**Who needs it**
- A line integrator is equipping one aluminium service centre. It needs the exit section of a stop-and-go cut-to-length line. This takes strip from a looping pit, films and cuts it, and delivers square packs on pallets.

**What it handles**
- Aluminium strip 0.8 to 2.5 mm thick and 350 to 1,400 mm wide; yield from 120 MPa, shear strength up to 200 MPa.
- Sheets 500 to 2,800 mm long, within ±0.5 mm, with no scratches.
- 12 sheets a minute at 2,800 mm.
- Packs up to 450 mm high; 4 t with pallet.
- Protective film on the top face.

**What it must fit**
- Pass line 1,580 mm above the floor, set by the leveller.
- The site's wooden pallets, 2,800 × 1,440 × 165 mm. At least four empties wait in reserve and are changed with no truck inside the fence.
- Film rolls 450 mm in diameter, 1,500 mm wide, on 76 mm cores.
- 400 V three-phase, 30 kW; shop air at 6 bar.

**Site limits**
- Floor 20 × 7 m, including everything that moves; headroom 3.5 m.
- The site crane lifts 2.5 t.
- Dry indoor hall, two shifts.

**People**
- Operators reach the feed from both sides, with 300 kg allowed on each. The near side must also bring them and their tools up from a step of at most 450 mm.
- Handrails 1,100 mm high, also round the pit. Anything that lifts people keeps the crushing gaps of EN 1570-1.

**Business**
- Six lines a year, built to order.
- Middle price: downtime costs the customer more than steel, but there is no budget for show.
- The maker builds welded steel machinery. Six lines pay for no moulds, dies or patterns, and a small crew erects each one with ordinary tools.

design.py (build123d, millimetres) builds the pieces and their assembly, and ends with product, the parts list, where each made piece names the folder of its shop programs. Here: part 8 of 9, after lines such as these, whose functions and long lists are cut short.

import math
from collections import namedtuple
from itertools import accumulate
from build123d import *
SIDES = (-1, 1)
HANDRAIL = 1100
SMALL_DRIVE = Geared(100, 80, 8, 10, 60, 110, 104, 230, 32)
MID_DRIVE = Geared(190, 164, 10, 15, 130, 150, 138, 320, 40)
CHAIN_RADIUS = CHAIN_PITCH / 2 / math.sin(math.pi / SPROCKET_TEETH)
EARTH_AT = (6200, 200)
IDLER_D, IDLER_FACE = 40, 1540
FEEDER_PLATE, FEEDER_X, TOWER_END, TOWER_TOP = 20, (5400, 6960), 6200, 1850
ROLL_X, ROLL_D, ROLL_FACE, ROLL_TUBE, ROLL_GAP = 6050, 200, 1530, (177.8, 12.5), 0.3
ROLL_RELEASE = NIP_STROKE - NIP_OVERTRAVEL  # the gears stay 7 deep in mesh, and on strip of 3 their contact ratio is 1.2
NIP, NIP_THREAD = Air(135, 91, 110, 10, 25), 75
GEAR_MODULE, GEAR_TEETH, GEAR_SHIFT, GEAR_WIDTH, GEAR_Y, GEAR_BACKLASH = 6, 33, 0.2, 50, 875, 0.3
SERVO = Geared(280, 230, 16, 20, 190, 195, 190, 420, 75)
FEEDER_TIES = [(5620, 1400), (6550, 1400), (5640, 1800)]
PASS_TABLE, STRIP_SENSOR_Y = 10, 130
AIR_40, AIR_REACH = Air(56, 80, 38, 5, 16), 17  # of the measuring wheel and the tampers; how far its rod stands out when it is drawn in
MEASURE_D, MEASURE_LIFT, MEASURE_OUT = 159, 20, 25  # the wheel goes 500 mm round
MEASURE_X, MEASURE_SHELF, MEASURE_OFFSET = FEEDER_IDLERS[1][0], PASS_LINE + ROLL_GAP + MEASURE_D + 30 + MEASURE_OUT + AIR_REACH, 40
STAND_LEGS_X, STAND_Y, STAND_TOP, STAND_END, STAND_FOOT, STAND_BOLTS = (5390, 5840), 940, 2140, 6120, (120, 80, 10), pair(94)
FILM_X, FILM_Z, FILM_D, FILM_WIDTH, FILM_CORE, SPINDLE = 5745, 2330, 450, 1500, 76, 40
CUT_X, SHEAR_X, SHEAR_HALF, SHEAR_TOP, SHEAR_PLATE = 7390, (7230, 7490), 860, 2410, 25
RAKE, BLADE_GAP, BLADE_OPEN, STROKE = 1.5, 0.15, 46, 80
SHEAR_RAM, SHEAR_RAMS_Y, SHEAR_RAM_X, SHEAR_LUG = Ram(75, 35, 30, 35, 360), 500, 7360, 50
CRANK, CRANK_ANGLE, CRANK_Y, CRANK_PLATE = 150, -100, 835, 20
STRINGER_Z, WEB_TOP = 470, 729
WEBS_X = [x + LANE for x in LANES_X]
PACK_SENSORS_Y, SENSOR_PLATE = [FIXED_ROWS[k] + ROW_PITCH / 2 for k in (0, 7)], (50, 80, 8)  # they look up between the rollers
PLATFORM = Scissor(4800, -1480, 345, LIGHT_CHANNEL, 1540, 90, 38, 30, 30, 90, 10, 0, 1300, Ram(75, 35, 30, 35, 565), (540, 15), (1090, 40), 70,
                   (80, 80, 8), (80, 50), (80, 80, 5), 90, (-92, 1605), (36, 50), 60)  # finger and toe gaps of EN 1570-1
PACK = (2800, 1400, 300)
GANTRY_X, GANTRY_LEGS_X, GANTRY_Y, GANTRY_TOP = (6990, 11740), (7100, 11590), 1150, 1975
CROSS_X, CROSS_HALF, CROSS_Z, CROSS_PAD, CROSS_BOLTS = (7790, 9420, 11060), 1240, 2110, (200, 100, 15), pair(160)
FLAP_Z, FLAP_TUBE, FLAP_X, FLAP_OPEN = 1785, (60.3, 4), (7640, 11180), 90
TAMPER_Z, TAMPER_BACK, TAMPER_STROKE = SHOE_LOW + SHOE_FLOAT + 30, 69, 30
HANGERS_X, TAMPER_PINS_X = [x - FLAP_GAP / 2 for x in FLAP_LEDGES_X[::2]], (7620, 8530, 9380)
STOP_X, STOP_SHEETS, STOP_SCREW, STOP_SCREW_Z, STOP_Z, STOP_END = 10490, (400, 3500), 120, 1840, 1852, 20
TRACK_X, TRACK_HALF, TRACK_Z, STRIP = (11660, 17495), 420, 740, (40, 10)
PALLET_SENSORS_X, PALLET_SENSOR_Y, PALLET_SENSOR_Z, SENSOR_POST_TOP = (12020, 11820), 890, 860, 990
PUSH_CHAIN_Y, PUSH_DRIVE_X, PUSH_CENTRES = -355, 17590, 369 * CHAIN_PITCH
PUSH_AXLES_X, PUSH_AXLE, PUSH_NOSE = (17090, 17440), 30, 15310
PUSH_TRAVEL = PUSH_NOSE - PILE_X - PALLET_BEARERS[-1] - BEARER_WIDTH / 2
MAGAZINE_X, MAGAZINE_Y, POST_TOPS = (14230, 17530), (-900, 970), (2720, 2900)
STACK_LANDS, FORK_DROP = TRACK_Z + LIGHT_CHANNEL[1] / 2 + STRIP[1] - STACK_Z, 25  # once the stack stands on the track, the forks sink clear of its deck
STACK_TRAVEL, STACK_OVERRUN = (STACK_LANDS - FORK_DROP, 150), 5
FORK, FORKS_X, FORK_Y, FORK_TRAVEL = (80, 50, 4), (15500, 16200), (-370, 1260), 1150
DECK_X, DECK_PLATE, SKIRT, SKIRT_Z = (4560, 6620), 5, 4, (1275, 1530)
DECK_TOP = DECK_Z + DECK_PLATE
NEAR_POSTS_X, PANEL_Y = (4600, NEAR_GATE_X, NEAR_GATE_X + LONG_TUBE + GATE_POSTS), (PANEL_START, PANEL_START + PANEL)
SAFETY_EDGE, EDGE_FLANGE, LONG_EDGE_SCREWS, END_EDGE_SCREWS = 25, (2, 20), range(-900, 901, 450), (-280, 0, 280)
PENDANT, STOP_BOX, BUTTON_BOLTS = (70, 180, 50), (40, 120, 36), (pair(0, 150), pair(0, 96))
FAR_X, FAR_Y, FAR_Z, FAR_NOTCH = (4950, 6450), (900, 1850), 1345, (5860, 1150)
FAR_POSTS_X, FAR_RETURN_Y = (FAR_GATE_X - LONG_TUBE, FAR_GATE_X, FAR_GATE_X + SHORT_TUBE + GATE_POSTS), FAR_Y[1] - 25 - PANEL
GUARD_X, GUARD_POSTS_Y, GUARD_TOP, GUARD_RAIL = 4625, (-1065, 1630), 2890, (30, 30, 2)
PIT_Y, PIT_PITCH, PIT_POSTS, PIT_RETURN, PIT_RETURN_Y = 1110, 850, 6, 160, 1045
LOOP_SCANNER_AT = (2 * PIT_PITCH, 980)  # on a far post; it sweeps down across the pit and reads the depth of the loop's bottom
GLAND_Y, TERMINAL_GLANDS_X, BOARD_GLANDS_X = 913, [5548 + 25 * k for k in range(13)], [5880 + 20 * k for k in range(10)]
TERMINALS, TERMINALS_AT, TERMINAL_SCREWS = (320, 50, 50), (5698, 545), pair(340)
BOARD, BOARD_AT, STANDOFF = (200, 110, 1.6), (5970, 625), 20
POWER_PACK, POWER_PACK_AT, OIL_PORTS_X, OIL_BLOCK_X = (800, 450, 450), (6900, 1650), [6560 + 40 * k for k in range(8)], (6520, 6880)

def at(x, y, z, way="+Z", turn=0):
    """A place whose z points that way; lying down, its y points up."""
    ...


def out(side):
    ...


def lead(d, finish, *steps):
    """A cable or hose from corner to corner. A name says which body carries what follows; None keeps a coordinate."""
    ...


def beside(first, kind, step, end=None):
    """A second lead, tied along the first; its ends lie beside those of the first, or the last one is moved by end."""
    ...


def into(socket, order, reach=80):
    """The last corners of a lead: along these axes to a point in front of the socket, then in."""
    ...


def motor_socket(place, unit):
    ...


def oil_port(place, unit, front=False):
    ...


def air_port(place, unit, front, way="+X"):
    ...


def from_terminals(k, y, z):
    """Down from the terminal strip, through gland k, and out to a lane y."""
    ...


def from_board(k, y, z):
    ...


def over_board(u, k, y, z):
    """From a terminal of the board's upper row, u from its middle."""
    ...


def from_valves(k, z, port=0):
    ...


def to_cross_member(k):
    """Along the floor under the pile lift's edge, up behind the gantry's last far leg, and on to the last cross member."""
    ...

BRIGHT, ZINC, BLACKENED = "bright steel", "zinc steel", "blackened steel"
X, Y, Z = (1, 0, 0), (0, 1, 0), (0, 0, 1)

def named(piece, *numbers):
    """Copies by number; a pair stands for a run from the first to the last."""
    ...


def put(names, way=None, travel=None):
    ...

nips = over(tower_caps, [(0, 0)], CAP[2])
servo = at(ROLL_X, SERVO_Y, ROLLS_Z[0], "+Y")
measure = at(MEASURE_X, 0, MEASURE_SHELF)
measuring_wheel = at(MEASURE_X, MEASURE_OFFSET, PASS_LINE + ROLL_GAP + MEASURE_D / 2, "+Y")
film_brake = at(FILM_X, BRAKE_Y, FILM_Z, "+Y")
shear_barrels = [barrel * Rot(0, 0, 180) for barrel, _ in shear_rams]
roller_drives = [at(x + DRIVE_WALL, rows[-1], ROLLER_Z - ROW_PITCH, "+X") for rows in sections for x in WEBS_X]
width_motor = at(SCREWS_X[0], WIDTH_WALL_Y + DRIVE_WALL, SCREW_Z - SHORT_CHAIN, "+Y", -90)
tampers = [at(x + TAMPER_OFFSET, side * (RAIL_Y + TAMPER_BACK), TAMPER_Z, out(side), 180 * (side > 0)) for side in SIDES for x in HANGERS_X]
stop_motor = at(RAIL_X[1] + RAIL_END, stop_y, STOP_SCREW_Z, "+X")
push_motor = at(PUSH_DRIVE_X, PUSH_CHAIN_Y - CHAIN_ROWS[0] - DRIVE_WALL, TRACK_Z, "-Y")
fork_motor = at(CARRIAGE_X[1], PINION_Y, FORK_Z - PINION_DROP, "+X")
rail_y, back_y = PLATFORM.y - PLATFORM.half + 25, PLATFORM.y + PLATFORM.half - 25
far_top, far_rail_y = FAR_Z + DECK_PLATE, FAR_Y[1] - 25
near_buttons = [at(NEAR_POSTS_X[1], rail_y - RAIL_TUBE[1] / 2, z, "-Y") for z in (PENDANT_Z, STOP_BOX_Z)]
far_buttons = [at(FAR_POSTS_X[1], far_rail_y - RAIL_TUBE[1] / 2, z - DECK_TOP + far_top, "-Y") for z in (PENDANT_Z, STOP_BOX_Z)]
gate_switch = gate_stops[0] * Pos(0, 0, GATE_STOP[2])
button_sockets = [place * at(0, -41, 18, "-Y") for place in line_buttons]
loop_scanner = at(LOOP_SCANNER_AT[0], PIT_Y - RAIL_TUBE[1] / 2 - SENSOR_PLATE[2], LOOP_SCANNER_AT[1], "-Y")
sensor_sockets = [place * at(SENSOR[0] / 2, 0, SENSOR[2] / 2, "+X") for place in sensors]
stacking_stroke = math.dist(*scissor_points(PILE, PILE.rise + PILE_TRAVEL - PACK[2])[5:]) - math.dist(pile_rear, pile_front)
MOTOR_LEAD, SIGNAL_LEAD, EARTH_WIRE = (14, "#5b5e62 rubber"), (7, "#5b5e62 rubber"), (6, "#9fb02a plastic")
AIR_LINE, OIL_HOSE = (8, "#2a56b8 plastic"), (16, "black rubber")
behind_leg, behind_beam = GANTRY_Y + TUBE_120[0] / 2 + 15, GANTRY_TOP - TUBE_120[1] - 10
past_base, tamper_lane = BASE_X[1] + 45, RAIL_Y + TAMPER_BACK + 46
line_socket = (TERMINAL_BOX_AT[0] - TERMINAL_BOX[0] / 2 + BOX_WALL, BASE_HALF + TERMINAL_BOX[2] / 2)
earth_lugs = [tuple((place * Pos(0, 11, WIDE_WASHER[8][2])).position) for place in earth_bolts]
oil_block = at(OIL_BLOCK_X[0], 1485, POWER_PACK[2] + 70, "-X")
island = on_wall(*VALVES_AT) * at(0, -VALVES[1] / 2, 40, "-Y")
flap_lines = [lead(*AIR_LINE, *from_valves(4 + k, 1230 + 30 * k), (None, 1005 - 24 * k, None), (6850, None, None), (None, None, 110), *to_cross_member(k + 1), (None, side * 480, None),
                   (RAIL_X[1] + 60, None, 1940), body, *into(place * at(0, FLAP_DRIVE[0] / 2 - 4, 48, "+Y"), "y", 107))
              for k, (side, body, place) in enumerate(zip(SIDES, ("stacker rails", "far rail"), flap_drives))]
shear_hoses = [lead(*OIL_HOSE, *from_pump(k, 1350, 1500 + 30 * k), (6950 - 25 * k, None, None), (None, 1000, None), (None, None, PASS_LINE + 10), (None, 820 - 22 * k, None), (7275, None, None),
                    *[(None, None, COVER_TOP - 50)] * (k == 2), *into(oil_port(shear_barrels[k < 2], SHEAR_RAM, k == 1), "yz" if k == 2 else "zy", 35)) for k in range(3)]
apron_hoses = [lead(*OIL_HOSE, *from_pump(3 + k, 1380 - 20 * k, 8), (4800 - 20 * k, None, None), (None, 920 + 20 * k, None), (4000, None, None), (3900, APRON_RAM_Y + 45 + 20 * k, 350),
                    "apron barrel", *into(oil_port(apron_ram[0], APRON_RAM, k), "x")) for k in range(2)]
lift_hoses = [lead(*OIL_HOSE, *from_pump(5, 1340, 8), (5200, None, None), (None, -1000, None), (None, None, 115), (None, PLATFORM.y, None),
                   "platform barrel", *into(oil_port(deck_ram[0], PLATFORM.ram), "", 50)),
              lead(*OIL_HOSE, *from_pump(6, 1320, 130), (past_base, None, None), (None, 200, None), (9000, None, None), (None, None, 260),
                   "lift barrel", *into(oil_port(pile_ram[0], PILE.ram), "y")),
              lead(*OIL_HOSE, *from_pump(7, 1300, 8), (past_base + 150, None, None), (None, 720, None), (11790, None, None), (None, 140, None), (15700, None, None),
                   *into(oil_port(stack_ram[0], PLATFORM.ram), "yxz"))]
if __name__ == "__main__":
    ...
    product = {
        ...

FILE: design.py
        # The cabinet with main switch, PLC, servo drive, inverters and a breaker for each feeder stands apart; its trunk plugs into the terminal box's line socket.
        # 400 V 3-phase, 63 A, from the cabinet through the terminal strip, each lead with its earth core:
        #   feed servo: servo drive 24 A, 60 A peak, 4 x 6 mm2 with the brake pair, and a resolver lead of its own;
        #   width, end stop, four roller, pusher and fork motors: an inverter each (4.2 A at most), hybrid leads 4 x 1.5 mm2 with screened pairs for brake, encoder and limit switch;
        #   width and pusher share one type of motor, run at up to 85 and 27 Hz, and end stop and forks another, at 61 and 27 Hz;
        #   the limit switches of width, end stop, pusher and forks cut their inverters at both ends of the travel, and their absolute encoders need no homing;
        #   power pack: two contactors 16 A in series, 4 x 2.5 mm2. A wire of 16 mm2 earths base, gantry and magazine, each at a bolt of its own.
        # 24 V, 6 A, from the cabinet to the distribution board:
        #   fuse F1, then relays K1 and K2 in series: air valves (1 A) and oil valves (2.5 A) with their dump valves, switched by their bus nodes,
        #   which also read the cylinders' sensors, the pile sensor and the two pack sensors;
        #   fuse F2: the film brake's valve (0.2 A), which the PLC sets from the feed's ramp and the roll's diameter (its turns against the length fed);
        #   fuse F3: length encoder, loop scanner, strip and pallet sensors, whose signals go on to the PLC.
        # Stop circuit, two channels: the six stop buttons in series, then the cabinet's safety relay, which takes the fence's switches too and stays open until it is reset,
        #   then the coils of K1 and K2. These open both safe-torque-off channels of all drives, drop a pump contactor each, and drop the valves:
        #   accumulator and air supply are dumped, and every cylinder stays where it is behind its shut valve.
        # The platform's safety edges and gate switch are not in that circuit: through a relay they cut only the coil of its lowering valve, so the deck can always be raised off a person,
        #   by the hand pump if the line is stopped. The PLC also reads the gate switch, and starts no move of the deck with the gate open.
        #   The pendants' cores pass the board and end at the terminal strip
        # Shop air at 6 bar plugs into the valve island: two lines to each nip, to the measuring wheel, the tampers and each flap, and one from before the dump valve to the film brake.
        # Oil from the power pack: 180 bar to shear, pile lift and platform, reduced to 40 for the magazine and 20 for the apron. The three lifts sink by their weight.
        "cables": [
            # The pusher chain's working run, from the dog to the drive sprocket
            {"d": 10, "finish": BLACKENED, "through": [["pallet pusher", [PUSH_AXLES_X[0], PUSH_CHAIN_Y, TRACK_Z + CHAIN_RADIUS], X], ["frame", [PUSH_DRIVE_X - 60, PUSH_CHAIN_Y, TRACK_Z + CHAIN_RADIUS], X],
                                                       ["pusher drive", [PUSH_DRIVE_X, PUSH_CHAIN_Y, TRACK_Z + CHAIN_RADIUS], X]]},
            lead(20, "#d9731a rubber", (*line_socket, 700), (TERMINALS_AT[0], None, None), (None, GLAND_Y, TERMINALS_AT[1] + 70), (None, None, TERMINALS_AT[1] + TERMINALS[1] / 2)),
            *[lead(*SIGNAL_LEAD, (*line_socket, 722 + 8 * k), (BOARD_AT[0] + u, None, None), (None, GLAND_Y, None), (None, None, BOARD_AT[1] + BOARD[1] / 2 - 3)) for k, u in enumerate((-61, -9, 6, 24, 68))],
            lead(20, "#d9731a rubber", *from_terminals(10, 1230, 300), *into(motor_socket(servo, SERVO), "xyz", 97)),
            lead(*SIGNAL_LEAD, *from_terminals(9, 1260, 270), *into(motor_socket(servo, SERVO) * Pos(20, 0, 0), "xyz", 127)),
            lead(*MOTOR_LEAD, *from_terminals(8, 1310, 240), (7350, None, None), *into(at(POWER_PACK_AT[0] + 330, POWER_PACK_AT[1] + 40, 650, "+X"), "zy", 120)),
            lead(*MOTOR_LEAD, *from_terminals(7, behind_leg, 210), (GANTRY_LEGS_X[0] + 40, None, None), (None, None, behind_beam), (8300, None, None),
                 *into(motor_socket(width_motor, MID_DRIVE), "yzx")),
            lead(*MOTOR_LEAD, *from_terminals(6, 1023, 100), *to_cross_member(0), (None, -500, None), (11440, -500, 1900), "stacker rails", *into(motor_socket(stop_motor, SMALL_DRIVE), "y", 81)),
            # The leads of the lift table's motors lie in a loop that gives the lift's travel.
            *[lead(*MOTOR_LEAD, *from_terminals(k + 2, 975 + 16 * k, 60), (past_base + 16 * k, None, None), (None, 600 + 16 * k, 8),
                   *([(WEBS_X[k % 2] + 320, None, None), (None, 1250 if k == 2 else 150, None), (None, None, 150), "lift table", *into(motor_socket(place, MID_DRIVE), "zy", 121)] if k > 1 else
                     [(10650 + 700 * k, None, None), (None, -800, None), (None, None, 90), *into(motor_socket(place, MID_DRIVE), "xyz", 70)])) for k, place in enumerate(roller_drives)],
            lead(*MOTOR_LEAD, *from_terminals(1, 975, 80), (past_base + 70, None, None), (None, 670, 8), (11750, None, None), (None, 100, None), (MAGAZINE_X[1] - 200, None, None),
                 *into(motor_socket(push_motor, MID_DRIVE), "yzx")),
            lead(*MOTOR_LEAD, *from_terminals(0, 991, 80), (past_base + 86, None, None), (None, 686, 8), (11770, None, None), (None, 120, None), (16900, None, None), (None, 1150, None),
                 (None, None, 700), (17150, None, None), "magazine lift", *into(motor_socket(fork_motor, SMALL_DRIVE), "zy", 200)),
            lead(*EARTH_WIRE, *from_terminals(12, GLAND_Y, EARTH_AT[1] + 60), (EARTH_AT[0], None, None), earth_lugs[0]),
            lead(*EARTH_WIRE, earth_lugs[0], (None, 1280, None), (None, None, 40), (earth_lugs[1][0], None, None), earth_lugs[1]),
            lead(*EARTH_WIRE, earth_lugs[1], (None, 1290, 40), (7300, None, 3), (None, 1020, None), (earth_lugs[2][0] - 100, None, None), (None, None, 40), earth_lugs[2]),
            lead(*SIGNAL_LEAD, *from_terminals(11, 1100, 340), *into(island * Pos(-16, 0, 0), "xy")),
            lead(*SIGNAL_LEAD, tuple((island * Pos(-48, 0, 0)).position), (None, None, 900), (None, 1455, None), (6440, None, None), *into(oil_block * Pos(30, 0, 0), "z")),
            lead(*SIGNAL_LEAD, *from_board(0, 1020, 330), (5000, None, None), (None, PIT_Y + 80, 4), (LOOP_SCANNER_AT[0] + 60, None, None), (None, PIT_Y + 35, 200),
                 *into(loop_scanner * at(SENSOR_PLATE[0] / 2, 0, 25, "+X"), "zy", 35)),
            lead(*SIGNAL_LEAD, *from_valves(3, 1420, 2), (None, behind_leg, None), (GANTRY_LEGS_X[0] - 20, None, None), (None, None, behind_beam + 50), (CROSS_X[0] + 80, None, None),
                 (None, None, CROSS_Z - 40), *into(sensor_sockets[0], "yz", 93)),
            lead(*SIGNAL_LEAD, tuple((island * Pos(48, 0, 0)).position), (None, None, 900), (None, 945, None), (None, None, 100), (past_base - 20, None, None), (None, 800, 60),
                 (None, -800, None), (7600, None, None), (None, None, 360), *into(sensor_sockets[5], "yxz", 63)),
            lead(*SIGNAL_LEAD, tuple(sensor_sockets[5].position + Vector(0, -10, 0)), (7600, None, None), (None, None, STRINGER_Z + 30), *into(sensor_sockets[4], "yz", 63)),
            # The stop buttons along the line are looped one to the next.
            lead(*SIGNAL_LEAD, *over_board(45, 9, 960, 80), (past_base + 115, None, None), (None, 655, 4), (11730, None, None), (None, -GANTRY_Y, None), (None, None, 100), *into(button_sockets[1], "x")),
            lead(*SIGNAL_LEAD, tuple((button_sockets[1] * Pos(-10, 0, 0)).position), (None, None, 120), (None, -1300, None), (None, None, 4), (11320, None, None), *into(button_sockets[2], "yzx")),
            lead(*SIGNAL_LEAD, tuple((button_sockets[1] * Pos(10, 0, 0)).position), (None, None, 120), (11750, None, None), (None, None, 4), (None, 60, None), (14350, None, None), (None, MAGAZINE_Y[0], None),
                 (None, None, 100), *into(button_sockets[3], "x")),

            lead(*SIGNAL_LEAD, tuple((far_buttons[1] * Pos(-STOP_BOX[0] / 2, 0, 18)).position), (FAR_POSTS_X[1] - 60, None, None), (None, FAR_Y[1] + 20, None), (None, None, 4),
                 (GUARD_X + 170, None, None), (None, GUARD_POSTS_Y[1], None), (None, None, 100), *into(button_sockets[0], "x")),
            lead(*SIGNAL_LEAD, "deck", tuple((gate_switch * Pos(0, 22, 16)).position), *into(near_buttons[0] * at(PENDANT[0] / 2, 0, 22, "+X"), "z", 30)),
            lead(*AIR_LINE, tuple((island * Pos(80, 0, 0)).position), (None, None, 980), (None, 1080, None), (6480, None, None), (None, None, 720), (6150, None, None), (None, None, 900),
                 (5875, None, None), (None, None, 2150), *into(film_brake * at(0, -68, 40, "-Y"), "xy", 60)),
            lead(*SIGNAL_LEAD, *from_board(1, 1040, 350), (5885, None, None), (None, None, 1640), (5700, None, None), (None, STRIP_SENSOR_Y, None), *into(sensor_sockets[1], "", 40)),
            lead(*SIGNAL_LEAD, *from_board(2, 1055, 350), (5885, None, None), (None, None, 1660), (MEASURE_X, None, None), "measuring slide", *into(measuring_wheel * Pos(0, 0, 80), "")),
            lead(*SIGNAL_LEAD, *over_board(-28, 3, 1070, 350), (5885, None, None), (None, None, 2200), *into(film_brake * at(-68, 0, 40, "-X"), "yz", 72)),
            lead(*SIGNAL_LEAD, *from_board(4, 1007, 80), (past_base + 100, None, None), (None, 700, 4), *into(sensor_sockets[3], "xyz", 40)),
            lead(*SIGNAL_LEAD, tuple(sensor_sockets[3].position + Vector(0, 0, 10)), (PALLET_SENSORS_X[1] + 70, None, None), (None, None, 640), *into(sensor_sockets[2], "xyz", 40)),
            lead(*SIGNAL_LEAD, *from_board(5, 1085, 370), *into(island * Pos(16, 0, 0), "xy")),
            lead(*SIGNAL_LEAD, *from_board(6, 1485, 370), (6400, None, None), *into(oil_block, "z", 120)),
            lead(*SIGNAL_LEAD, *from_board(7, FAR_Y[1] - 60, 330), (FAR_POSTS_X[1], None, None), (None, FAR_Y[1] + 20, None), (None, None, far_top + HANDRAIL + 30), *into(far_buttons[0] * at(0, 68, 25, "+Y"), "y", 60)),
            lead(*SIGNAL_LEAD, *from_board(8, 1100, 40), (5330, None, None), (None, -1000, 4), (None, None, 450), (6000, None, None), "deck", (6500, -1300, 1200), (NEAR_POSTS_X[2] - 2, -1870, None),
                 (None, None, 1350), (None, rail_y - 33.5, 1450), (None, None, DECK_TOP + HANDRAIL + 20), *into(near_buttons[0] * at(0, 68, 25, "+Y"), "x", 60)),
            lead(*SIGNAL_LEAD, "deck", (NEAR_POSTS_X[2] - 10, PLATFORM.y - PLATFORM.half - SKIRT - EDGE_FLANGE[0], SKIRT_Z[0] - 12), (None, -1860, None), (None, None, 1350),
                 (None, rail_y - 33.5, 1450), (None, None, DECK_TOP + HANDRAIL + 28), *into(near_buttons[0] * at(15, 68, 25, "+Y"), "x", 60)),
            *[lead(*SIGNAL_LEAD, body, tuple((upper * Pos(0, -68, 32)).position), tuple((lower * Pos(0, 41, 32)).position)) for body, (upper, lower) in (("deck", near_buttons), ("frame", far_buttons))],
            *[lead(*AIR_LINE, *from_valves(0, 1800, k), *into(air_port(nips[1], NIP, k), "zy")) for k in range(2)],
            *[lead(*AIR_LINE, *from_valves(1, STAND_TOP - 20 - 10 * k, k), (STAND_END + 5, None, None), (None, -700, None), *into(air_port(nips[0], NIP, k), "xyz", 70 + 20 * k)) for k in range(2)],
            *[lead(*AIR_LINE, *from_valves(2, 1990, k), (None, 875 + 12 * k, None), (FEEDER_TIES[2][0] + 12 * k, None, None), (None, None, TOWER_TOP + 6),
                   *into(air_port(measure, AIR_40, k, "+Y"), "yxz", 50 + 15 * k)) for k in range(2)],
            *[lead(*AIR_LINE, *from_valves(3, 1400 + 10 * k, k), (None, behind_leg, None), (GANTRY_LEGS_X[0] - 10 * k, None, None), (None, None, behind_beam + 30 + 10 * k), (CROSS_X[0] + 70 - 10 * k, None, None),
                   (None, None, CROSS_Z - 30 + 10 * k), (None, 0, None)) for k in range(2)],
            *[lead(*AIR_LINE, (CROSS_X[0] + 70 - 10 * k, 0, CROSS_Z - 30 + 10 * k), (None, side * 500, None), body, (None, side * tamper_lane, 2030), (None, None, 1850 + 10 * k),
                   (HANGERS_X[1] - 5 + 10 * k, None, None), *into(air_port(place, AIR_40, k, out(-side)), "zxy", 12))
              for side, body, place in zip(SIDES, ("stacker rails", "far rail"), tampers[1::2]) for k in range(2)],
            *[lead(*AIR_LINE, body, (CROSS_X[0] + 110, side * tamper_lane, 1850 + 10 * k), (HANGERS_X[0] + 5 - 10 * k, None, None), *into(air_port(place, AIR_40, k, out(-side)), "zxy", 12))
              for side, body, place in zip(SIDES, ("stacker rails", "far rail"), tampers[::2]) for k in range(2)],
            *flap_lines, *[beside(line, AIR_LINE, 6, (80, 0, 0)) for line in flap_lines], *[beside(line, SIGNAL_LEAD, 12, (40, 0, 0)) for line in flap_lines],
            *shear_hoses, lead(*OIL_HOSE, tuple((oil_port(shear_barrels[1], SHEAR_RAM, True) * Pos(0, 0, 20)).position), *into(oil_port(shear_barrels[0], SHEAR_RAM, True), "", 40)),
            *apron_hoses, *lift_hoses, *[beside(hose, SIGNAL_LEAD, 8.5) for hose in (shear_hoses[0], *lift_hoses)], beside(apron_hoses[0], SIGNAL_LEAD, 8.5, (-4, 11.5, 13)),
        ],
        "show": [
            {"move": {"threading apron": 55, "roll release": ROLL_RELEASE, "measuring slide": MEASURE_LIFT, "operator platform": -180, "stacker rails": 187, "end stop": CUT_X + PACK[0] + 5 - STOP_X,
                      "pile lift": stacking_stroke, "strip guides": 720, "magazine lift": STACK_LANDS}, "seconds": 1.5},
            {"move": {"roll release": 0, "measuring slide": 0, "near flap": FLAP_OPEN, "far flap": FLAP_OPEN, "threading apron": 0, "magazine lift": STACK_TRAVEL[0], "pallet stack": FORK_DROP}, "seconds": 0.5},
            {"move": {"feed rolls": math.degrees(2 * PACK[0] / ROLL_D), "film spindle": -math.degrees(2 * PACK[0] / FILM_D), "film idler": math.degrees(2 * PACK[0] / IDLER_D),
                      "measuring wheel": -math.degrees(2 * PACK[0] / MEASURE_D), "magazine forks": FORK_TRAVEL}, "seconds": 1.5},
            {"move": {"shear ram": -STROKE, "near flap": 0, "far flap": 0, "magazine forks": 0}, "seconds": 0.6},
            {"move": {"shear ram": 0, "magazine lift": STACK_LANDS, "pallet stack": 0}, "seconds": 0.5},
            {"move": {"side tamper": TAMPER_STROKE, "far tamper": TAMPER_STROKE, "end stop": CUT_X + PACK[0] + 0.5 - STOP_X}, "seconds": 0.3},
            {"move": {"side tamper": 0, "far tamper": 0, "pile lift": 0, "magazine lift": 0, "operator platform": 0}, "seconds": 0.8},
            {"move": {**{f"exit drive {k}": 720 for k in range(1, 5)}, "pallet pusher": PUSH_TRAVEL}, "seconds": 1.5},
        ],
        "order": [
            put(["Magazine sill-1"]), put(named("Far post", 1, 2), Z, 300), put(named("Magazine cross beam", (1, 4)), Z, 490), put(named("Near post", 1, 2), Z, 2490),
            put(named("Mast", 1, 2), Z, 300), put(named("Magazine foot", 1, 2), (0, -1, 0), 100), put(named("Magazine foot", 3, 4), Y, 100),
            put(named("Magazine foot", 5, 6), (0, -1, 0), 110), put(named("Magazine cap", (1, 4)), Z, 10), put(named("Magazine brace", 1, 2), (-1, 0, 0), 80),
            put(named("Magazine brace", 3, 4), X, 80), put(named("Side beam", 1, 2), Z, 490), put(named("Rear side beam", 1, 2), Z, 490),
            put(named("Side brace", 1, 2), (0, -1, 0), 70), put(named("Stack lug", 1, 2), Z, 10), put(named("Roof pad", 1, 2), Z, 340),
            put(named("Roof pad", 3, 4), Z, 160),
            {"group": "pallet track", "steps": [
                put(["Track rail-1"]), put(["Track tie-1"], (0, -1, 0), 850), put(["Track rail-2"], Z, 10), put(named("Track tie", (2, 7)), (0, -1, 0), 850),
                put(["Chain guide-1"], Z, 120), put(named("Wear strip", 1, 2), Z, 10), put(["Track leg-1"], (0, -1, 0), 70), put(["Track leg-2"], Y, 70), put(["Track leg-3"], (0, -1, 0), 70),
                put(["Track leg-4"], Y, 70), put(["Track leg-5"], (0, -1, 0), 70), put(["Track leg-6"], Y, 70), put(["Track leg-7"], (0, -1, 0), 70),
                put(["Track leg-8"], Y, 70), put(["Leg plate-4"], (0, -1, 0), 70), put(["Leg plate-5"], Y, 70), put(["Leg plate-6"], (0, -1, 0), 70),
                put(["Leg plate-7"], Y, 70), put(["Leg plate-8"], (0, -1, 0), 70), put(["Leg plate-9"], Y, 70), put(["Leg plate-10"], (0, -1, 0), 70),
                put(["Leg plate-11"], Y, 70), put(["Track low tie-1"], (-1, 0, 0), 60), put(named("Track low tie", (2, 4)), X, 60),
                put(named("Outrigger", 1, 2), (0, -1, 0), 1280), put(named("Fence bearer", 1, 2), Z, 50), put(named("Fence post", (1, 6)), Z, 10),
                put(named("Fence", 1, 2), Z, 100), put(["Sensor arm-1"], (0, -1, 0), 60), put(["Sensor arm-2"], (0, -1, 0), 550), put(named("Sensor post", 1, 2), Z, 10),
                put(["Pusher motor plate-1"], X, 90), put(["Leg plate-12"], (0, -1, 0), 30), put(["Levelling foot-10", "Levelling spindle-10"], (0, 0, -1), 50),
                put(["Levelling foot-11", "Levelling spindle-11"], (0, 0, -1), 50), put(["Levelling foot-12", "Levelling spindle-12"], (0, 0, -1), 50),
                put(["Levelling foot-13", "Levelling spindle-13"], (0, 0, -1), 50), put(["Levelling foot-14", "Levelling spindle-14"], (0, 0, -1), 50),
                put(["Levelling foot-15", "Levelling spindle-15"], (0, 0, -1), 50), put(["Levelling foot-16", "Levelling spindle-16"], (0, 0, -1), 50),
                put(["Levelling foot-17", "Levelling spindle-17"], (0, 0, -1), 50),
                {"group": "pusher", "steps": [
                    put(["Pusher ram-1"]), put(named("Pusher axle", 1, 2), (0, 0, -1), 10), put(["Pusher dog-1"], (0, -1, 0), 80),
                    put(["Pusher collar-1"], (0, -1, 0), 40), put(["Pusher collar-2"], Y, 40), put(["Pusher collar-3"], (0, -1, 0), 40), put(["Pusher collar-4"], Y, 40),
                    put(["Pusher head-1"], (-1, 0, 0), 10), put(named("Pusher cheek", 1, 2), Z, 50), put(named("Pawl stud", 1, 2), Z, 50),
                    put(["Chain anchor-1"], Z, 80), put(named("Cap screw M8x20", 20, 21), Y, 30),
                    put(["Pawl stop-2"], Y, 30), put(["Pawl-2"], Y, 20), put(["Washer M8-5"], Y, 10), put(["Bolt M8x16-14"], Y, 30),
                    put(["Pawl stop-1"], (0, -1, 0), 30), put(["Pawl-1"], (0, -1, 0), 20), put(["Washer M8-4"], (0, -1, 0), 10),
                    put(["Bolt M8x16-13"], (0, -1, 0), 30),
                    {"group": "fitted wheel", "steps": [
                        put(["Wheel-1"]), put(["Bush 30-1"], (0, -1, 0), 30),]},
                    put(["@fitted wheel"], (0, -1, 0), 30),
                    {"group": "fitted wheel 2", "steps": [
                        put(["Wheel-2"]), put(["Bush 30-2"], (0, -1, 0), 30),]},
                    put(["@fitted wheel 2"], Y, 30),
                    {"group": "fitted wheel 3", "steps": [
                        put(["Wheel-3"]), put(["Bush 30-3"], (0, -1, 0), 30),]},
                    put(["@fitted wheel 3"], (0, -1, 0), 30),
                    {"group": "fitted wheel 4", "steps": [
                        put(["Wheel-4"]), put(["Bush 30-4"], (0, -1, 0), 30),]},
                    put(["@fitted wheel 4"], Y, 30),]},
                put(["@pusher"], (-1, 0, 0), 500), put(named("Wheel stop", 1, 2), (-1, 0, 0), 190), put(["Bolt M10x25-49"], (0, -1, 0), 30),
                put(["Bolt M10x25-50"], Y, 30), put(["Chain idler stud-1", "Chain idler-1"], Y, 100),
                put(["Axis motor-2", "Axis motor shaft-2"], (0, -1, 0), 30), put(named("Bolt M10x25", (51, 54)), (0, -1, 0), 210), put(["Sprocket-8"], Y, 60),
                put(["Set screw M6x10-14"], (0, 0, -1), 30), {"put": ["Pusher chain-1"], "in_place": "threaded"},]},
            put(["@pallet track"], Z, 210),
            {"group": "base top weldment", "steps": [
                put(["Base top-1"]), put(["Base side-1"], (0, -1, 0), 30), put(["Base side-2"], Y, 30), put(["Base end-1"], (-1, 0, 0), 30), put(["Base end-2"], X, 30),
                put(named("Base rib", 1, 2), Z, 1310), put(named("Anchor lug", (1, 4)), Z, 420),]},
            put(["@base top weldment"], Z, 10), put(named("Anchor", (1, 4)), Z, 20),
            {"group": "feeder", "steps": [
                put(["Feeder side-1"]), put(["Feeder sole-2"], (0, -1, 0), 80), put(["Feeder tie-1"], Z, 500), put(["Feeder side-2"], Z, 130),
                put(["Feeder sole-1"], Y, 80), put(["Feeder tie-2"], Z, 500), put(["Feeder tie-3"], Z, 100), put(["Pass table-1"], Z, 290), put(["Guide lip-1"], Z, 320),
                put(named("Ledge", 1, 2), Z, 280), put(["Ledge gusset-1"], (0, -1, 0), 190), put(["Ledge gusset-2"], Y, 190), put(["Ledge gusset-3"], (0, -1, 0), 190),
                put(["Ledge gusset-4"], Y, 190), put(["Measure shelf-1"], Z, 30), put(["Air cylinder-1", "Air rod-1"], Z, 10),
                put(named("Cap screw M5x90", (1, 4)), Z, 90), put(["Length encoder-1", "Measuring wheel-1"], X, 50), put(["Cap screw M8x20-1"], (0, 0, -1), 160),
                put(["Table liner-1"], Z, 290), put(["Table liner-2"], Z, 290),
                put(["Idler-1", "Idler axle-1"], Z, 310), {"put": ["Idler-2", "Idler axle-2"], "path": [(300, 0, 0), (0, 0, 400)]}, put(["Idler-3", "Idler axle-3"], Z, 210),
                put(["Idler-4", "Idler axle-4"], Z, 100), put(["Idler-22", "Idler axle-22"], Z, 100),
                put(named("Cap screw M8x35", (1, 5)), (0, -1, 0), 40), put(named("Cap screw M8x35", (6, 10)), Y, 40),
                {"group": "lower roll", "steps": [
                    put(["Roll tube-1"]),
                    {"group": "roll end 1", "steps": [put(["Gear journal-1"]), put(["Roll disc-1"], Y, 190), put(["Roll disc-5"], Y, 50)]}, put(["@roll end 1"], (0, -1, 0), 190),
                    {"group": "roll end 2", "steps": [put(["Drive journal-1"]), put(["Roll disc-2"], (0, -1, 0), 190), put(["Roll disc-6"], (0, -1, 0), 50)]}, put(["@roll end 2"], Y, 190),
                    put(["Roll cover-1"], (0, -1, 0), 1520),]},
                put(["@lower roll"], Z, 10), put(["Bearing 60 housing-1", "Bearing 60 ring-1"], (0, -1, 0), 130),
                put(["Bearing 60 housing-2", "Bearing 60 ring-2"], Y, 310), put(named("Bolt M16x40", (1, 4)), (0, -1, 0), 80), put(named("Bolt M16x40", (5, 8)), Y, 80),
                put(named("Set screw M10x10", 3, 4), Z, 20),
                {"group": "upper roll", "steps": [
                    put(["Roll tube-2"]),
                    {"group": "roll end 3", "steps": [put(["Gear journal-2"]), put(["Roll disc-3"], Y, 190), put(["Roll disc-7"], Y, 50)]}, put(["@roll end 3"], (0, -1, 0), 190),
                    {"group": "roll end 4", "steps": [put(["Plain journal-1"]), put(["Roll disc-4"], (0, -1, 0), 190), put(["Roll disc-8"], (0, -1, 0), 50)]}, put(["@roll end 4"], Y, 190),
                    put(["Roll cover-2"], (0, -1, 0), 1520), put(["Take up housing-1", "Take up ring-1"], (0, -1, 0), 170),
                    put(["Take up housing-2", "Take up ring-2"], Y, 120), put(named("Set screw M10x10", 1, 2), Z, 20),]},
                put(["@upper roll"], Z, 250),
                {"group": "nip 1", "steps": [
                    put(["Tower cap-1"]), put(["Nip cylinder-1", "Nip rod-1"], Z, 130), put(named("Cap screw M10x110", (1, 4)), Z, 120),
                    put(["Nut M20-3"], (0, 0, -1), 80), put(["Washer M20-3"], (0, 0, -1), 60)]},
                put(["Washer M20-1"], (0, -1, 0), 60), put(["Nut M20-1"], (0, -1, 0), 60), put(["@nip 1"], Z, 110),
                {"group": "nip 2", "steps": [
                    put(["Tower cap-2"]), put(["Nip cylinder-2", "Nip rod-2"], Z, 130), put(named("Cap screw M10x110", (5, 8)), Z, 120),
                    put(["Nut M20-4"], (0, 0, -1), 80), put(["Washer M20-4"], (0, 0, -1), 60)]},
                put(["Washer M20-2"], Y, 60), put(["Nut M20-2"], Y, 60), put(["@nip 2"], Z, 110),
                put(named("Bolt M10x40", (1, 4)), Z, 50),
                put(["Roll key-1"], X, 30), put(["Roll key-2"], (math.cos(math.pi / GEAR_TEETH), 0, math.sin(math.pi / GEAR_TEETH)), 30), put(["Drive key-1"], (-1, 0, 0), 30), put(["Roll gear-1"], (0, -1, 0), 60),
                put(["Roll gear-2"], (0, -1, 0), 60), put(named("Servo spacer", (1, 4)), Y, 10), put(["Feed servo-1", "Feed servo sleeve-1"], Y, 220),
                put(named("Bolt M16x130", (1, 4)), Y, 360), put(named("Journal cap", 1, 2), Z, 150), put(["Journal cap-3"], Z, 80),
                put(named("Bolt M16x30", 1, 2), (0, -1, 0), 40), put(["Bolt M16x30-3"], Y, 40), put(named("Guard stud", 1, 2), (0, -1, 0), 30),
                put(named("Guard post", 1, 2), (0, -1, 0), 30),
                {"group": "guard face weldment", "steps": [
                    put(["Guard face-1"]), put(["Guard rim-1"], Z, 490),]},
                put(["@guard face weldment"], (0, -1, 0), 10), put(named("Bolt M8x16", 1, 2), (0, -1, 0), 30),]},
            put(["@feeder"], Z, 10), put(["Bolt M16x40-9"], Z, 50), put(["Bolt M16x40-10"], Z, 50), put(named("Bolt M16x40", (11, 14)), Z, 50),
            {"group": "stand side weldment", "steps": [
                put(["Stand side-1"]), put(["Stand cross bar-1"], Z, 70), put(["Stand side-2"], Z, 70), put(["Stand cross bar-2"], Z, 70),
                put(named("Stand inner side", 1, 2), Z, 70), put(["Stand leg-1"], (0, -1, 0), 70), put(["Stand cross bar-3"], Y, 10), put(["Stand leg-2"], Y, 70),
                put(["Stand leg-3"], (0, -1, 0), 70), put(["Stand leg-4"], Y, 70), put(["Stand foot-1"], (0, -1, 0), 80), put(["Stand foot-2"], Y, 80),
                put(["Stand foot-3"], (0, -1, 0), 80), put(["Stand foot-4"], Y, 80), put(["Stand gusset-1"], (0, -1, 0), 40), put(["Stand gusset-2"], Y, 40),
                put(named("Pedestal", 1, 2), Z, 10), put(named("Pedestal cap", 1, 2), Z, 10), put(["Brake bracket-1"], Z, 10),]},
            put(["@stand side weldment"], Z, 10), put(["Bolt M10x25-1"], Z, 30), put(["Bolt M10x25-2"], Z, 30), put(["Bolt M10x25-3"], Z, 30),
            put(["Bolt M10x25-4"], Z, 30), put(["Bolt M10x25-5"], Z, 30), put(["Bolt M10x25-6"], Z, 30), put(["Bolt M10x25-7"], Z, 30), put(["Bolt M10x25-8"], Z, 30),
            {"group": "film roll", "steps": [
                put(["Film spindle-1"]), put(["Film roll-1"], (0, -1, 0), 10), put(["Core chuck-1"], (0, -1, 0), 220), put(["Core chuck-2"], Y, 340),
                put(named("Set screw M10x10", 5, 6), Z, 40), put(["Safety chuck-1", "Safety chuck head-1"], (0, -1, 0), 90),
                put(["Safety chuck-2", "Braked chuck head-1"], Y, 200),]},
            put(["@film roll"], Z, 10), put(named("Cap screw M12x35", (1, 4)), Z, 120), put(["Film brake-1", "Film brake rotor-1"], Y, 100),
            put(named("Cap screw M8x20", 2, 3), Y, 90),
            {"group": "shear", "steps": [
                put(["Shear side-1"]), put(["Lower beam-1"], Z, 1070), put(["Shear side-2"], Z, 270), put(["Beam box-1"], Z, 1030), put(["Blade seat-1"], Z, 140),
                put(["Face bar-1"], X, 140),
                put(["Entry plate-1"], Z, 20), put(["Shear sole-1"], (0, -1, 0), 580), put(["Shear sole-2"], (0, -1, 0), 160), put(["Shear crown-1"], Z, 10),
                put(["Crown rib-1"], (-1, 0, 0), 220), put(named("Ram lug", (1, 4)), (-1, 0, 0), 170), put(["Table liner-3"], (-1, 0, 0), 400),
                put(named("Blade shim", (1, 3)), X, 140), put(["Blade-1"], X, 30), put(["Blade-2"], X, 30),
                put(["Blade-3"], X, 30), put(named("Cap screw M12x35", (5, 13)), X, 60), put(named("Gib", 1, 2), (-1, 0, 0), 200),
                put(named("Cap screw M12x45", (1, 5)), (0, -1, 0), 50), put(named("Cap screw M12x45", (6, 10)), Y, 50),
                {"group": "ram", "steps": [
                    put(["Ram plate-1"]), put(["Ram shelf-1"], Z, 130), put(named("Ram rib", (1, 4)), (-1, 0, 0), 180), put(["Ram floor-1"], (-1, 0, 0), 180), put(["Face bar-2"], (-1, 0, 0), 30),
                    put(named("Ram lug", (5, 8)), Z, 10), put(["Blade seat-2"], (0, -1, 0), 1620), put(["Blade-4"], Y, 1630),
                    put(["Blade-5"], Y, 1110), put(["Blade-6"], Y, 590), put(named("Cap screw M12x35", (14, 22)), (-1, 0, 0), 60),
                    {"group": "hold-down", "steps": [
                        put(["Hold down bar-1"]), put(named("Hold down rod", (1, 6)), Z, 10), put(["Hold down pad-1"], (0, -1, 0), 1510),
                        put(named("Hold down spring", (1, 6)), Z, 10),]},
                    put(["@hold-down"], (0, 0, -1), 30), put(named("Washer M12", (1, 6)), Z, 10), put(named("Bolt M12x25", (1, 6)), Z, 30),]},
                put(["@ram"], X, 10), put(named("Gib", 3, 4), X, 40), put(named("Cap screw M12x45", (11, 15)), (0, -1, 0), 50),
                put(named("Cap screw M12x45", (16, 20)), Y, 50), put(["Shear barrel-1", "Shear rod-1"], (-1, 0, 0), 80),
                put(named("Dowel", 1, 2, 5, 6), (0, -1, 0), 50), put(named("Dowel", 3, 4, 7, 8), Y, 50),
                put(named("Grease nipple", 1, 2), (0, -1, 0), 20), put(named("Grease nipple", 3, 4), Y, 20),
                put(["Shear barrel-2", "Shear rod-2"], (-1, 0, 0), 80), put(["Ram pin-1"], (0, -1, 0), 100), put(["Ram pin-2"], (0, -1, 0), 100),
                put(["Ram pin-3"], (0, -1, 0), 100), put(["Ram pin-4"], (0, -1, 0), 100), put(["Washer M12-7"], Y, 10), put(["Washer M12-8"], Y, 10),
                put(["Washer M12-9"], Y, 10), put(["Washer M12-10"], Y, 10), put(["Bolt M12x25-7"], Y, 30), put(["Bolt M12x25-8"], Y, 30), put(["Bolt M12x25-9"], Y, 30),
                put(["Bolt M12x25-10"], Y, 30), put(["Exit cover-1"], Z, 770),
                {"group": "entry cover weldment", "steps": [
                    put(["Entry cover-1"]), put(["Cover grip-1"], Z, 50), put(["Guide lip-2"], (-1, 0, 0), 10),]},
                put(["@entry cover weldment"], Z, 810), put(named("Cap screw M6x12", (1, 6)), (-1, 0, 0), 20), put(named("Cap screw M6x12", (7, 12)), X, 20),
                put(named("Lifting eye", (1, 4)), Z, 50),]},
            put(["@shear"], Z, 10), put(["Bolt M16x40-15"], Z, 50), put(["Bolt M16x40-16"], Z, 50), put(named("Bolt M16x40", 17, 18), Z, 50),
            put(["Bolt M16x40-19"], Z, 50), put(["Bolt M16x40-20"], Z, 50),
            put(named("Dowel", (9, 12)), Z, 50),
            {"group": "roller table", "steps": [
                put(["Table wall-1"]), put(["Table foot-1"], (0, -1, 0), 1670), put(named("Cheek", 1, 2), Z, 860), put(["Feeder tie-4"], Z, 490),
                put(["Feeder tie-5"], Z, 350), put(["Feeder tie-6"], Z, 250), put(named("Cheek flange", 1, 2), Z, 1070), put(["Ladder bar-1"], (0, -1, 0), 20),
                put(["Ladder bar-2"], Y, 20), put(["Cheek stud-1"], Z, 450),
                {"group": "strip guides", "steps": [
                    put(["Guide rod-1"]), put(["Guide block-1"], (0, -1, 0), 60), put(["Guide block-2"], Y, 60), put(["Guide nut-1"], Y, 40),
                    put(["Guide nut-2"], (0, -1, 0), 40), put(["Cap screw M5x20-1"], Y, 30), put(["Cap screw M5x20-2"], Y, 30),
                    put(["Cap screw M5x20-3"], (0, -1, 0), 30), put(["Cap screw M5x20-4"], (0, -1, 0), 30), put(named("Guide arm", 1, 2), Z, 10),
                    put(named("Cap screw M8x35", (11, 14)), Z, 40), put(["Guide stud-1", "Guide roller-1"], Z, 30), put(["Guide stud-2", "Guide roller-2"], Z, 30),
                    put(["Guide stud-3", "Guide roller-3"], Z, 30), put(["Guide stud-4", "Guide roller-4"], Z, 30), put(["Guide stud-5", "Guide roller-5"], Z, 30),
                    put(["Guide stud-6", "Guide roller-6"], Z, 30),]},
                put(["@strip guides"], Z, 160), put(["Cap screw M12x35-23"], (0, -1, 0), 40), put(["Cap screw M12x35-24"], Y, 40), put(["Guide screw-1"], (0, -1, 0), 1590),
                put(["Bearing 20 housing-1", "Bearing 20 ring-1"], (0, -1, 0), 110), put(["Bearing 20 housing-2", "Bearing 20 ring-2"], Y, 40),
                put(named("Bolt M10x25", 9, 10), (0, -1, 0), 50), put(named("Bolt M10x25", 11, 12), Y, 50), put(named("Set screw M6x6", 1, 2), Z, 10),
                put(["Handwheel-1"], (0, -1, 0), 50), put(["Set screw M10x10-7"], Z, 100), put(["Idler-5", "Idler axle-5"], Z, 40),
                put(["Idler-6", "Idler axle-6"], Z, 40), put(["Idler-7", "Idler axle-7"], Z, 40), put(["Idler-8", "Idler axle-8"], Z, 40),
                put(["Idler-9", "Idler axle-9"], Z, 40), put(["Idler-10", "Idler axle-10"], Z, 40), put(["Idler-11", "Idler axle-11"], Z, 40),
                put(["Idler-12", "Idler axle-12"], Z, 70), put(["Idler-13", "Idler axle-13"], Z, 110), put(["Idler-14", "Idler axle-14"], Z, 170),
                put(["Idler-15", "Idler axle-15"], Z, 240), put(["Idler-16", "Idler axle-16"], Z, 320), put(["Idler-17", "Idler axle-17"], Z, 420),
                put(["Idler-18", "Idler axle-18"], Z, 430), put(["Idler-19", "Idler axle-19"], Z, 430), put(["Idler-20", "Idler axle-20"], Z, 430),
                put(["Idler-21", "Idler axle-21"], Z, 430), put(named("Bolt M8x25", (1, 17)), (0, -1, 0), 30),
                put(named("Bolt M8x25", (23, 39)), Y, 30),
                {"group": "apron shaft weldment", "steps": [
                    put(["Apron shaft-1"]), put(["Apron arm-1"], (0, -1, 0), 450), put(["Apron arm-2"], (0, -1, 0), 120), put(["Apron rod-1"], (0, -1, 0), 1540),]},
                {"put": ["@apron shaft weldment"], "path": [(0, 0, -90), (-200, 0, 0)]}, put(["Bearing 30 housing-1", "Bearing 30 ring-1"], (0, -1, 0), 50),
                put(["Bearing 30 housing-2", "Bearing 30 ring-2"], Y, 70), put(named("Bolt M14x25", 1, 2), (0, -1, 0), 50), put(named("Bolt M14x25", 3, 4), Y, 50),
                put(named("Set screw M6x6", 3, 4), Z, 10),
                put(named("Ladder rod", (1, 5)), X, 40), put(named("Bolt M8x25", (18, 22)), (0, -1, 0), 30), put(named("Bolt M8x25", (40, 44)), Y, 30),
                {"group": "apron crank weldment", "steps": [
                    put(["Apron crank-1"]), put(["Crank stud-1"], Z, 200),]},
                put(["@apron crank weldment"], Y, 30), put(["Spring pin-1"], (-math.sin(math.radians(CRANK_ANGLE)), 0, math.cos(math.radians(CRANK_ANGLE))), 70), put(["Apron barrel-1", "Apron ram rod-1"], Y, 50),
                put(["Washer M8-1"], Y, 20), put(["Washer M8-2"], Y, 10), put(named("Bolt M8x16", 3, 4), Y, 30),]},
            put(["@roller table"], (-1, 0, 0), 10), put(named("Cap screw M12x35", (25, 27)), (-1, 0, 0), 40), put(["Cap screw M12x35-28"], (-1, 0, 0), 40),
            put(named("Cap screw M12x35", 29, 30), (-1, 0, 0), 40), put(named("Anchor", 5, 6), Z, 20),
            {"group": "pile lift", "steps": [
                put(["Lift arm-1"]), put(["Lift beam-1"], Z, 190), put(["Lift arm-2"], Z, 440), put(["Lift pivot tube-1"], Z, 460),
                put(named("Lift rod lug", 1, 2), (-1, 0, 0), 20), put(["Lift inner stub-1"], (0, -1, 0), 30), put(["Lift inner stub-2"], Y, 30),
                put(["Lift inner stub-3"], (0, -1, 0), 30), put(["Lift inner stub-4"], Y, 30), put(["Bush 50-1"], (0, -1, 0), 30), put(["Bush 50-2"], Y, 30),
                {"group": "fitted lift arm 2", "steps": [
                    put(["Lift arm-3"]), put(["Lift outer tie-1"], Z, 410), put(["Lift arm-4"], Z, 150), put(["Lift outer stub-1"], (0, -1, 0), 30),
                    put(["Lift outer stub-2"], Y, 30), put(["Lift outer stub-3"], (0, -1, 0), 30), put(["Lift outer stub-4"], Y, 30), put(["Bush 50-3"], (0, -1, 0), 30),
                    put(["Bush 50-4"], Y, 30),]},
                put(["@fitted lift arm 2"], (0.9893, 0, -0.1458), 2460), put(["Lift middle pin-1"], (0, -1, 0), 60), put(["Lift middle pin-2"], Y, 60),
                put(["Washer M20-5"], Y, 10), put(["Washer M20-6"], (0, -1, 0), 10), put(["Bolt M20x40-1"], Y, 40), put(["Bolt M20x40-2"], (0, -1, 0), 40),
                {"group": "fitted lift pivot block", "steps": [
                    put(["Lift pivot block-1"]), put(["Bush 50-5"], (0, -1, 0), 30),]},
                put(["@fitted lift pivot block"], (0, -1, 0), 30),
                {"group": "fitted lift pivot block 2", "steps": [
                    put(["Lift pivot block-2"]), put(["Bush 50-6"], (0, -1, 0), 30),]},
                put(["@fitted lift pivot block 2"], Y, 30),
                {"group": "fitted lift pivot block 3", "steps": [
                    put(["Lift pivot block-3"]), put(["Bush 50-7"], (0, -1, 0), 30),]},
                put(["@fitted lift pivot block 3"], (0, -1, 0), 30),
                {"group": "fitted lift pivot block 4", "steps": [
                    put(["Lift pivot block-4"]), put(["Bush 50-8"], (0, -1, 0), 30),]},
                put(["@fitted lift pivot block 4"], Y, 30),
                {"group": "fitted lift wheel", "steps": [
                    put(["Lift wheel-1"]), put(["Bush 50-9"], (0, -1, 0), 30),]},
                put(["@fitted lift wheel"], (0, -1, 0), 30),
                {"group": "fitted lift wheel 2", "steps": [
                    put(["Lift wheel-2"]), put(["Bush 50-10"], (0, -1, 0), 30),]},
                put(["@fitted lift wheel 2"], Y, 30),
                {"group": "fitted lift wheel 3", "steps": [
                    put(["Lift wheel-3"]), put(["Bush 50-11"], (0, -1, 0), 30),]},
                put(["@fitted lift wheel 3"], (0, -1, 0), 30),
                {"group": "fitted lift wheel 4", "steps": [
                    put(["Lift wheel-4"]), put(["Bush 50-12"], (0, -1, 0), 30),]},
                put(["@fitted lift wheel 4"], Y, 30),
                {"group": "lift ram tie weldment", "steps": [
                    put(["Lift ram tie-1"]), put(named("Lift tie plate", 1, 2), Z, 90), put(named("Lift floor lug", 1, 2), Z, 100),]},
                put(["@lift ram tie weldment"], (0, 0, -1), 10),
                {"group": "lift end tie weldment", "steps": [
                    put(["Lift end tie-1"]), put(named("Lift tie plate", 3, 4), Z, 100),]},
                put(["@lift end tie weldment"], Z, 10),
                {"group": "lift end tie weldment 2", "steps": [
                    put(["Lift end tie-2"]), put(named("Lift tie plate", 5, 6), Z, 100),]},
                put(["@lift end tie weldment 2"], Z, 10),
                {"group": "lift floor channel weldment", "steps": [
                    put(["Lift floor channel-1"]), put(named("Frame foot", 1, 2), Z, 130), put(["Lift chock-1"], Y, 60), put(["Bolt M16x30-4"], (0, -1, 0), 40)]},
                put(["@lift floor channel weldment"], (0, -1, 0), 60),
                {"group": "lift floor channel weldment 2", "steps": [
                    put(["Lift floor channel-2"]), put(named("Frame foot", 3, 4), Z, 130), put(["Lift chock-2"], (0, -1, 0), 60), put(["Bolt M16x30-5"], Y, 40)]},
                put(["@lift floor channel weldment 2"], Y, 60), put(named("Bolt M16x30", (6, 9)), (0, -1, 0), 40), put(named("Bolt M16x30", (10, 13)), Y, 40),
                put(named("Bolt M16x30", (14, 17)), (0, -1, 0), 40), put(named("Bolt M16x30", (18, 21)), Y, 40), put(named("Bolt M16x30", (22, 25)), (0, -1, 0), 40),
                put(named("Bolt M16x30", (26, 29)), Y, 40), put(named("Bolt M16x30", (30, 33)), (0, -1, 0), 40), put(named("Bolt M16x30", (34, 37)), Y, 40),
                put(["Lift barrel-1", "Lift rod-1"], (-0.4586, 0, 0.8886), 140), put(["Lift ram pin-1"], (0, -1, 0), 150), put(["Lift ram pin-2"], (0, -1, 0), 120),
                put(["Washer M20-7"], Y, 10), put(["Washer M20-8"], Y, 10), put(["Bolt M20x40-3"], Y, 50), put(["Bolt M20x40-4"], Y, 50),
                {"group": "lift table channel weldment", "steps": [
                    put(["Lift table channel-1"]), put(["Table side-1"], Z, 10), put(["Lift table channel-2"], Y, 470), put(named("Table web", 1, 2), Z, 80),
                    put(["Beam block-1"], Z, 100), put(["Pallet guide-1"], Z, 70),]},
                put(["@lift table channel weldment"], (-1, 0, 0), 3530), put(named("Bolt M16x30", (38, 41)), (0, -1, 0), 40), put(named("Bolt M16x30", (42, 45)), Y, 40),
                put(["Roller motor-3", "Roller motor shaft-3"], X, 110), put(["Roller motor-4", "Roller motor shaft-4"], X, 10), put(["Bolt M10x25-21"], X, 210),
                put(["Bolt M10x25-22"], X, 210), put(["Bolt M10x25-23"], X, 210), put(["Bolt M10x25-24"], X, 210), put(named("Bolt M10x25", (25, 28)), X, 210),
                put(["Sprocket-3"], (-1, 0, 0), 60), put(["Sprocket-4"], (-1, 0, 0), 60), put(named("Set screw M6x10", 3, 4), (0, 0, -1), 30),
                put(["Exit roller-29", "Exit roller core-29"], Z, 100), put(["Exit roller-30", "Exit roller core-30"], Z, 100),
                put(["Exit roller-31", "Exit roller core-31"], Z, 100), put(["Exit roller-32", "Exit roller core-32"], Z, 100),
                put(["Exit roller-33", "Exit roller core-33"], Z, 100), put(["Exit roller-34", "Exit roller core-34"], Z, 100),
                put(["Exit roller-35", "Exit roller core-35"], Z, 100), put(["Exit roller-36", "Exit roller core-36"], Z, 100),
                put(["Exit roller-37", "Exit roller core-37"], Z, 100), put(["Exit roller-38", "Exit roller core-38"], Y, 220),
                put(["Exit roller-39", "Exit roller core-39"], Z, 60), put(["Exit roller-40", "Exit roller core-40"], Z, 60),
                put(["Exit roller-41", "Exit roller core-41"], Z, 60), put(["Exit roller-42", "Exit roller core-42"], Z, 60),
                put(["Exit roller-43", "Exit roller core-43"], Z, 60), put(["Exit roller-44", "Exit roller core-44"], Z, 60),
                put(["Exit roller-45", "Exit roller core-45"], Z, 60), put(["Exit roller-46", "Exit roller core-46"], Z, 60),
                put(["Exit roller-47", "Exit roller core-47"], Z, 60), put(["Exit roller-48", "Exit roller core-48"], Y, 220),
                put(named("Roller axle", (15, 24)), X, 3840), {"put": named("Short chain", (29, 48)), "in_place": "threaded"},
                {"group": "table casing", "steps": [put(["Table casing-1"]), put(named("Pallet ramp", (1, 3)), X, 10)]}, put(["@table casing"], X, 200),
                {"group": "table chain cover", "steps": [put(["Table chain cover-1"]), put(named("Cover tab", (5, 7)), (0, 0, -1), 10)]},
                {"put": ["@table chain cover"], "path": [(0, 0, 10), (80, 0, 0), (0, 0, 48), (0, -1900, 0)]}, put(named("Bolt M8x12", (5, 7)), X, 20),
                put(named("Bolt M8x16", (9, 11)), X, 30),]},
            put(["@pile lift"], (0, -1, 0), 480),
            {"group": "conveyor", "steps": [
                put(["Conveyor bearer-1"]), put(["Conveyor side-1"], Z, 10), put(["Conveyor bearer-2"], Y, 490), put(["Conveyor bearer-3"], Y, 370),
                put(["Side cap-1"], Z, 310), put(named("Conveyor web", 1, 2), Z, 80), put(["Pack stop-1", "Casing end-1"], Z, 310),
                put(["Feeder tie-7"], Z, 310), put(named("Sensor plate", 1, 2), Z, 160), put(["Conveyor leg-1"], (0, -1, 0), 90),
                put(["Conveyor leg-2"], Y, 90), put(named("Conveyor leg", 3, 4), (0, -1, 0), 90), put(named("Conveyor leg", 5, 6), Y, 90),
                put(["Middle leg-1"], (0, -1, 0), 80), put(named("Middle leg", 2, 3), Y, 80), put(["Conveyor leg plate-1"], (0, -1, 0), 90),
                put(["Conveyor leg plate-2"], Y, 90), put(named("Conveyor leg plate", 3, 4), (0, -1, 0), 90), put(named("Conveyor leg plate", 5, 6), Y, 90),
                put(["Leg plate-1"], (0, -1, 0), 70), put(named("Leg plate", 2, 3), Y, 70), put(["Levelling foot-1", "Levelling spindle-1"], (0, 0, -1), 50),
                put(["Levelling foot-2", "Levelling spindle-2"], (0, 0, -1), 50), put(["Levelling foot-3", "Levelling spindle-3"], (0, 0, -1), 50),

                put(["Levelling foot-4", "Levelling spindle-4"], (0, 0, -1), 50), put(["Levelling foot-5", "Levelling spindle-5"], (0, 0, -1), 50),
                put(["Levelling foot-6", "Levelling spindle-6"], (0, 0, -1), 50), put(["Levelling foot-7", "Levelling spindle-7"], (0, 0, -1), 50),
                put(["Levelling foot-8", "Levelling spindle-8"], (0, 0, -1), 50), put(["Levelling foot-9", "Levelling spindle-9"], (0, 0, -1), 50),
                put(["Roller motor-1", "Roller motor shaft-1"], X, 110), put(["Roller motor-2", "Roller motor shaft-2"], X, 10), put(["Bolt M10x25-13"], X, 210),
                put(["Bolt M10x25-14"], X, 210), put(["Bolt M10x25-15"], X, 210), put(["Bolt M10x25-16"], X, 210), put(named("Bolt M10x25", (17, 20)), X, 210),
                put(["Sprocket-1"], (-1, 0, 0), 60), put(["Sprocket-2"], (-1, 0, 0), 60), put(named("Set screw M6x10", 1, 2), (0, 0, -1), 30),
                put(named("Light sensor", 5, 6), Z, 150), put(named("Cap screw M4x12", (11, 14)), Z, 60),
                put(["Exit roller-1", "Exit roller core-1"], Z, 100), put(["Exit roller-2", "Exit roller core-2"], Z, 100),
                put(["Exit roller-3", "Exit roller core-3"], Z, 100), put(["Exit roller-4", "Exit roller core-4"], Z, 100),
                put(["Exit roller-5", "Exit roller core-5"], Z, 100), put(["Exit roller-6", "Exit roller core-6"], Z, 100),
                put(["Exit roller-7", "Exit roller core-7"], Z, 100), put(["Exit roller-8", "Exit roller core-8"], Z, 100),
                put(["Exit roller-9", "Exit roller core-9"], Z, 100), put(["Exit roller-10", "Exit roller core-10"], Z, 100),
                put(["Exit roller-11", "Exit roller core-11"], Z, 100), put(["Exit roller-12", "Exit roller core-12"], Z, 100),
                put(["Exit roller-13", "Exit roller core-13"], Z, 100), put(["Exit roller-14", "Exit roller core-14"], Z, 100),
                put(["Exit roller-15", "Exit roller core-15"], Z, 60), put(["Exit roller-16", "Exit roller core-16"], Z, 60),
                put(["Exit roller-17", "Exit roller core-17"], Z, 60), put(["Exit roller-18", "Exit roller core-18"], Z, 60),
                put(["Exit roller-19", "Exit roller core-19"], Z, 60), put(["Exit roller-20", "Exit roller core-20"], Z, 60),
                put(["Exit roller-21", "Exit roller core-21"], Z, 60), put(["Exit roller-22", "Exit roller core-22"], Z, 60),
                put(["Exit roller-23", "Exit roller core-23"], Z, 60), put(["Exit roller-24", "Exit roller core-24"], Z, 60),
                put(["Exit roller-25", "Exit roller core-25"], Z, 60), put(["Exit roller-26", "Exit roller core-26"], Z, 60),
                put(["Exit roller-27", "Exit roller core-27"], Z, 60), put(["Exit roller-28", "Exit roller core-28"], Z, 60),
                put(named("Roller axle", (1, 14)), X, 3840), {"put": named("Short chain", (1, 28)), "in_place": "threaded"}, put(["Conveyor casing-1"], Z, 60),
                {"group": "conveyor chain cover", "steps": [put(["Conveyor chain cover-1"]), put(named("Cover tab", (1, 4)), (0, 0, -1), 10)]},
                put(["@conveyor chain cover"], Z, 100), put(named("Bolt M8x12", (1, 4)), X, 20),
                put(named("Bolt M8x16", (5, 8)), X, 30),]},
            put(["@conveyor"], Z, 10), put(["Anchor-7"], Z, 20), put(["Anchor-8"], Z, 20), put(["Anchor-9"], Z, 20), put(["Anchor-10"], Z, 20), put(["Pallet-1"], Z, 50),
            {"put": ["Pallet-2"], "path": [(0, 0, 140), (0, 1750, 0)]}, put(["Pack-1"], Z, 10), put(["Pack-2"], Y, 1430),
            {"group": "gantry beam weldment", "steps": [
                put(["Gantry beam-1"]), put(named("Gantry leg", 1, 3), (0, -1, 0), 130), put(named("Gantry foot", 1, 3), (0, -1, 0), 180),
                put(named("Beam cap", 1, 3), Z, 140), put(named("Knee", 1, 3), (0, -1, 0), 70), put(named("Beam block", 2, 3), Z, 10),
                put(named("Bearing pad", 1, 3), Z, 110), put(named("Cross pad", 1, 3, 5), Z, 10),]},
            put(["@gantry beam weldment"], Z, 10),
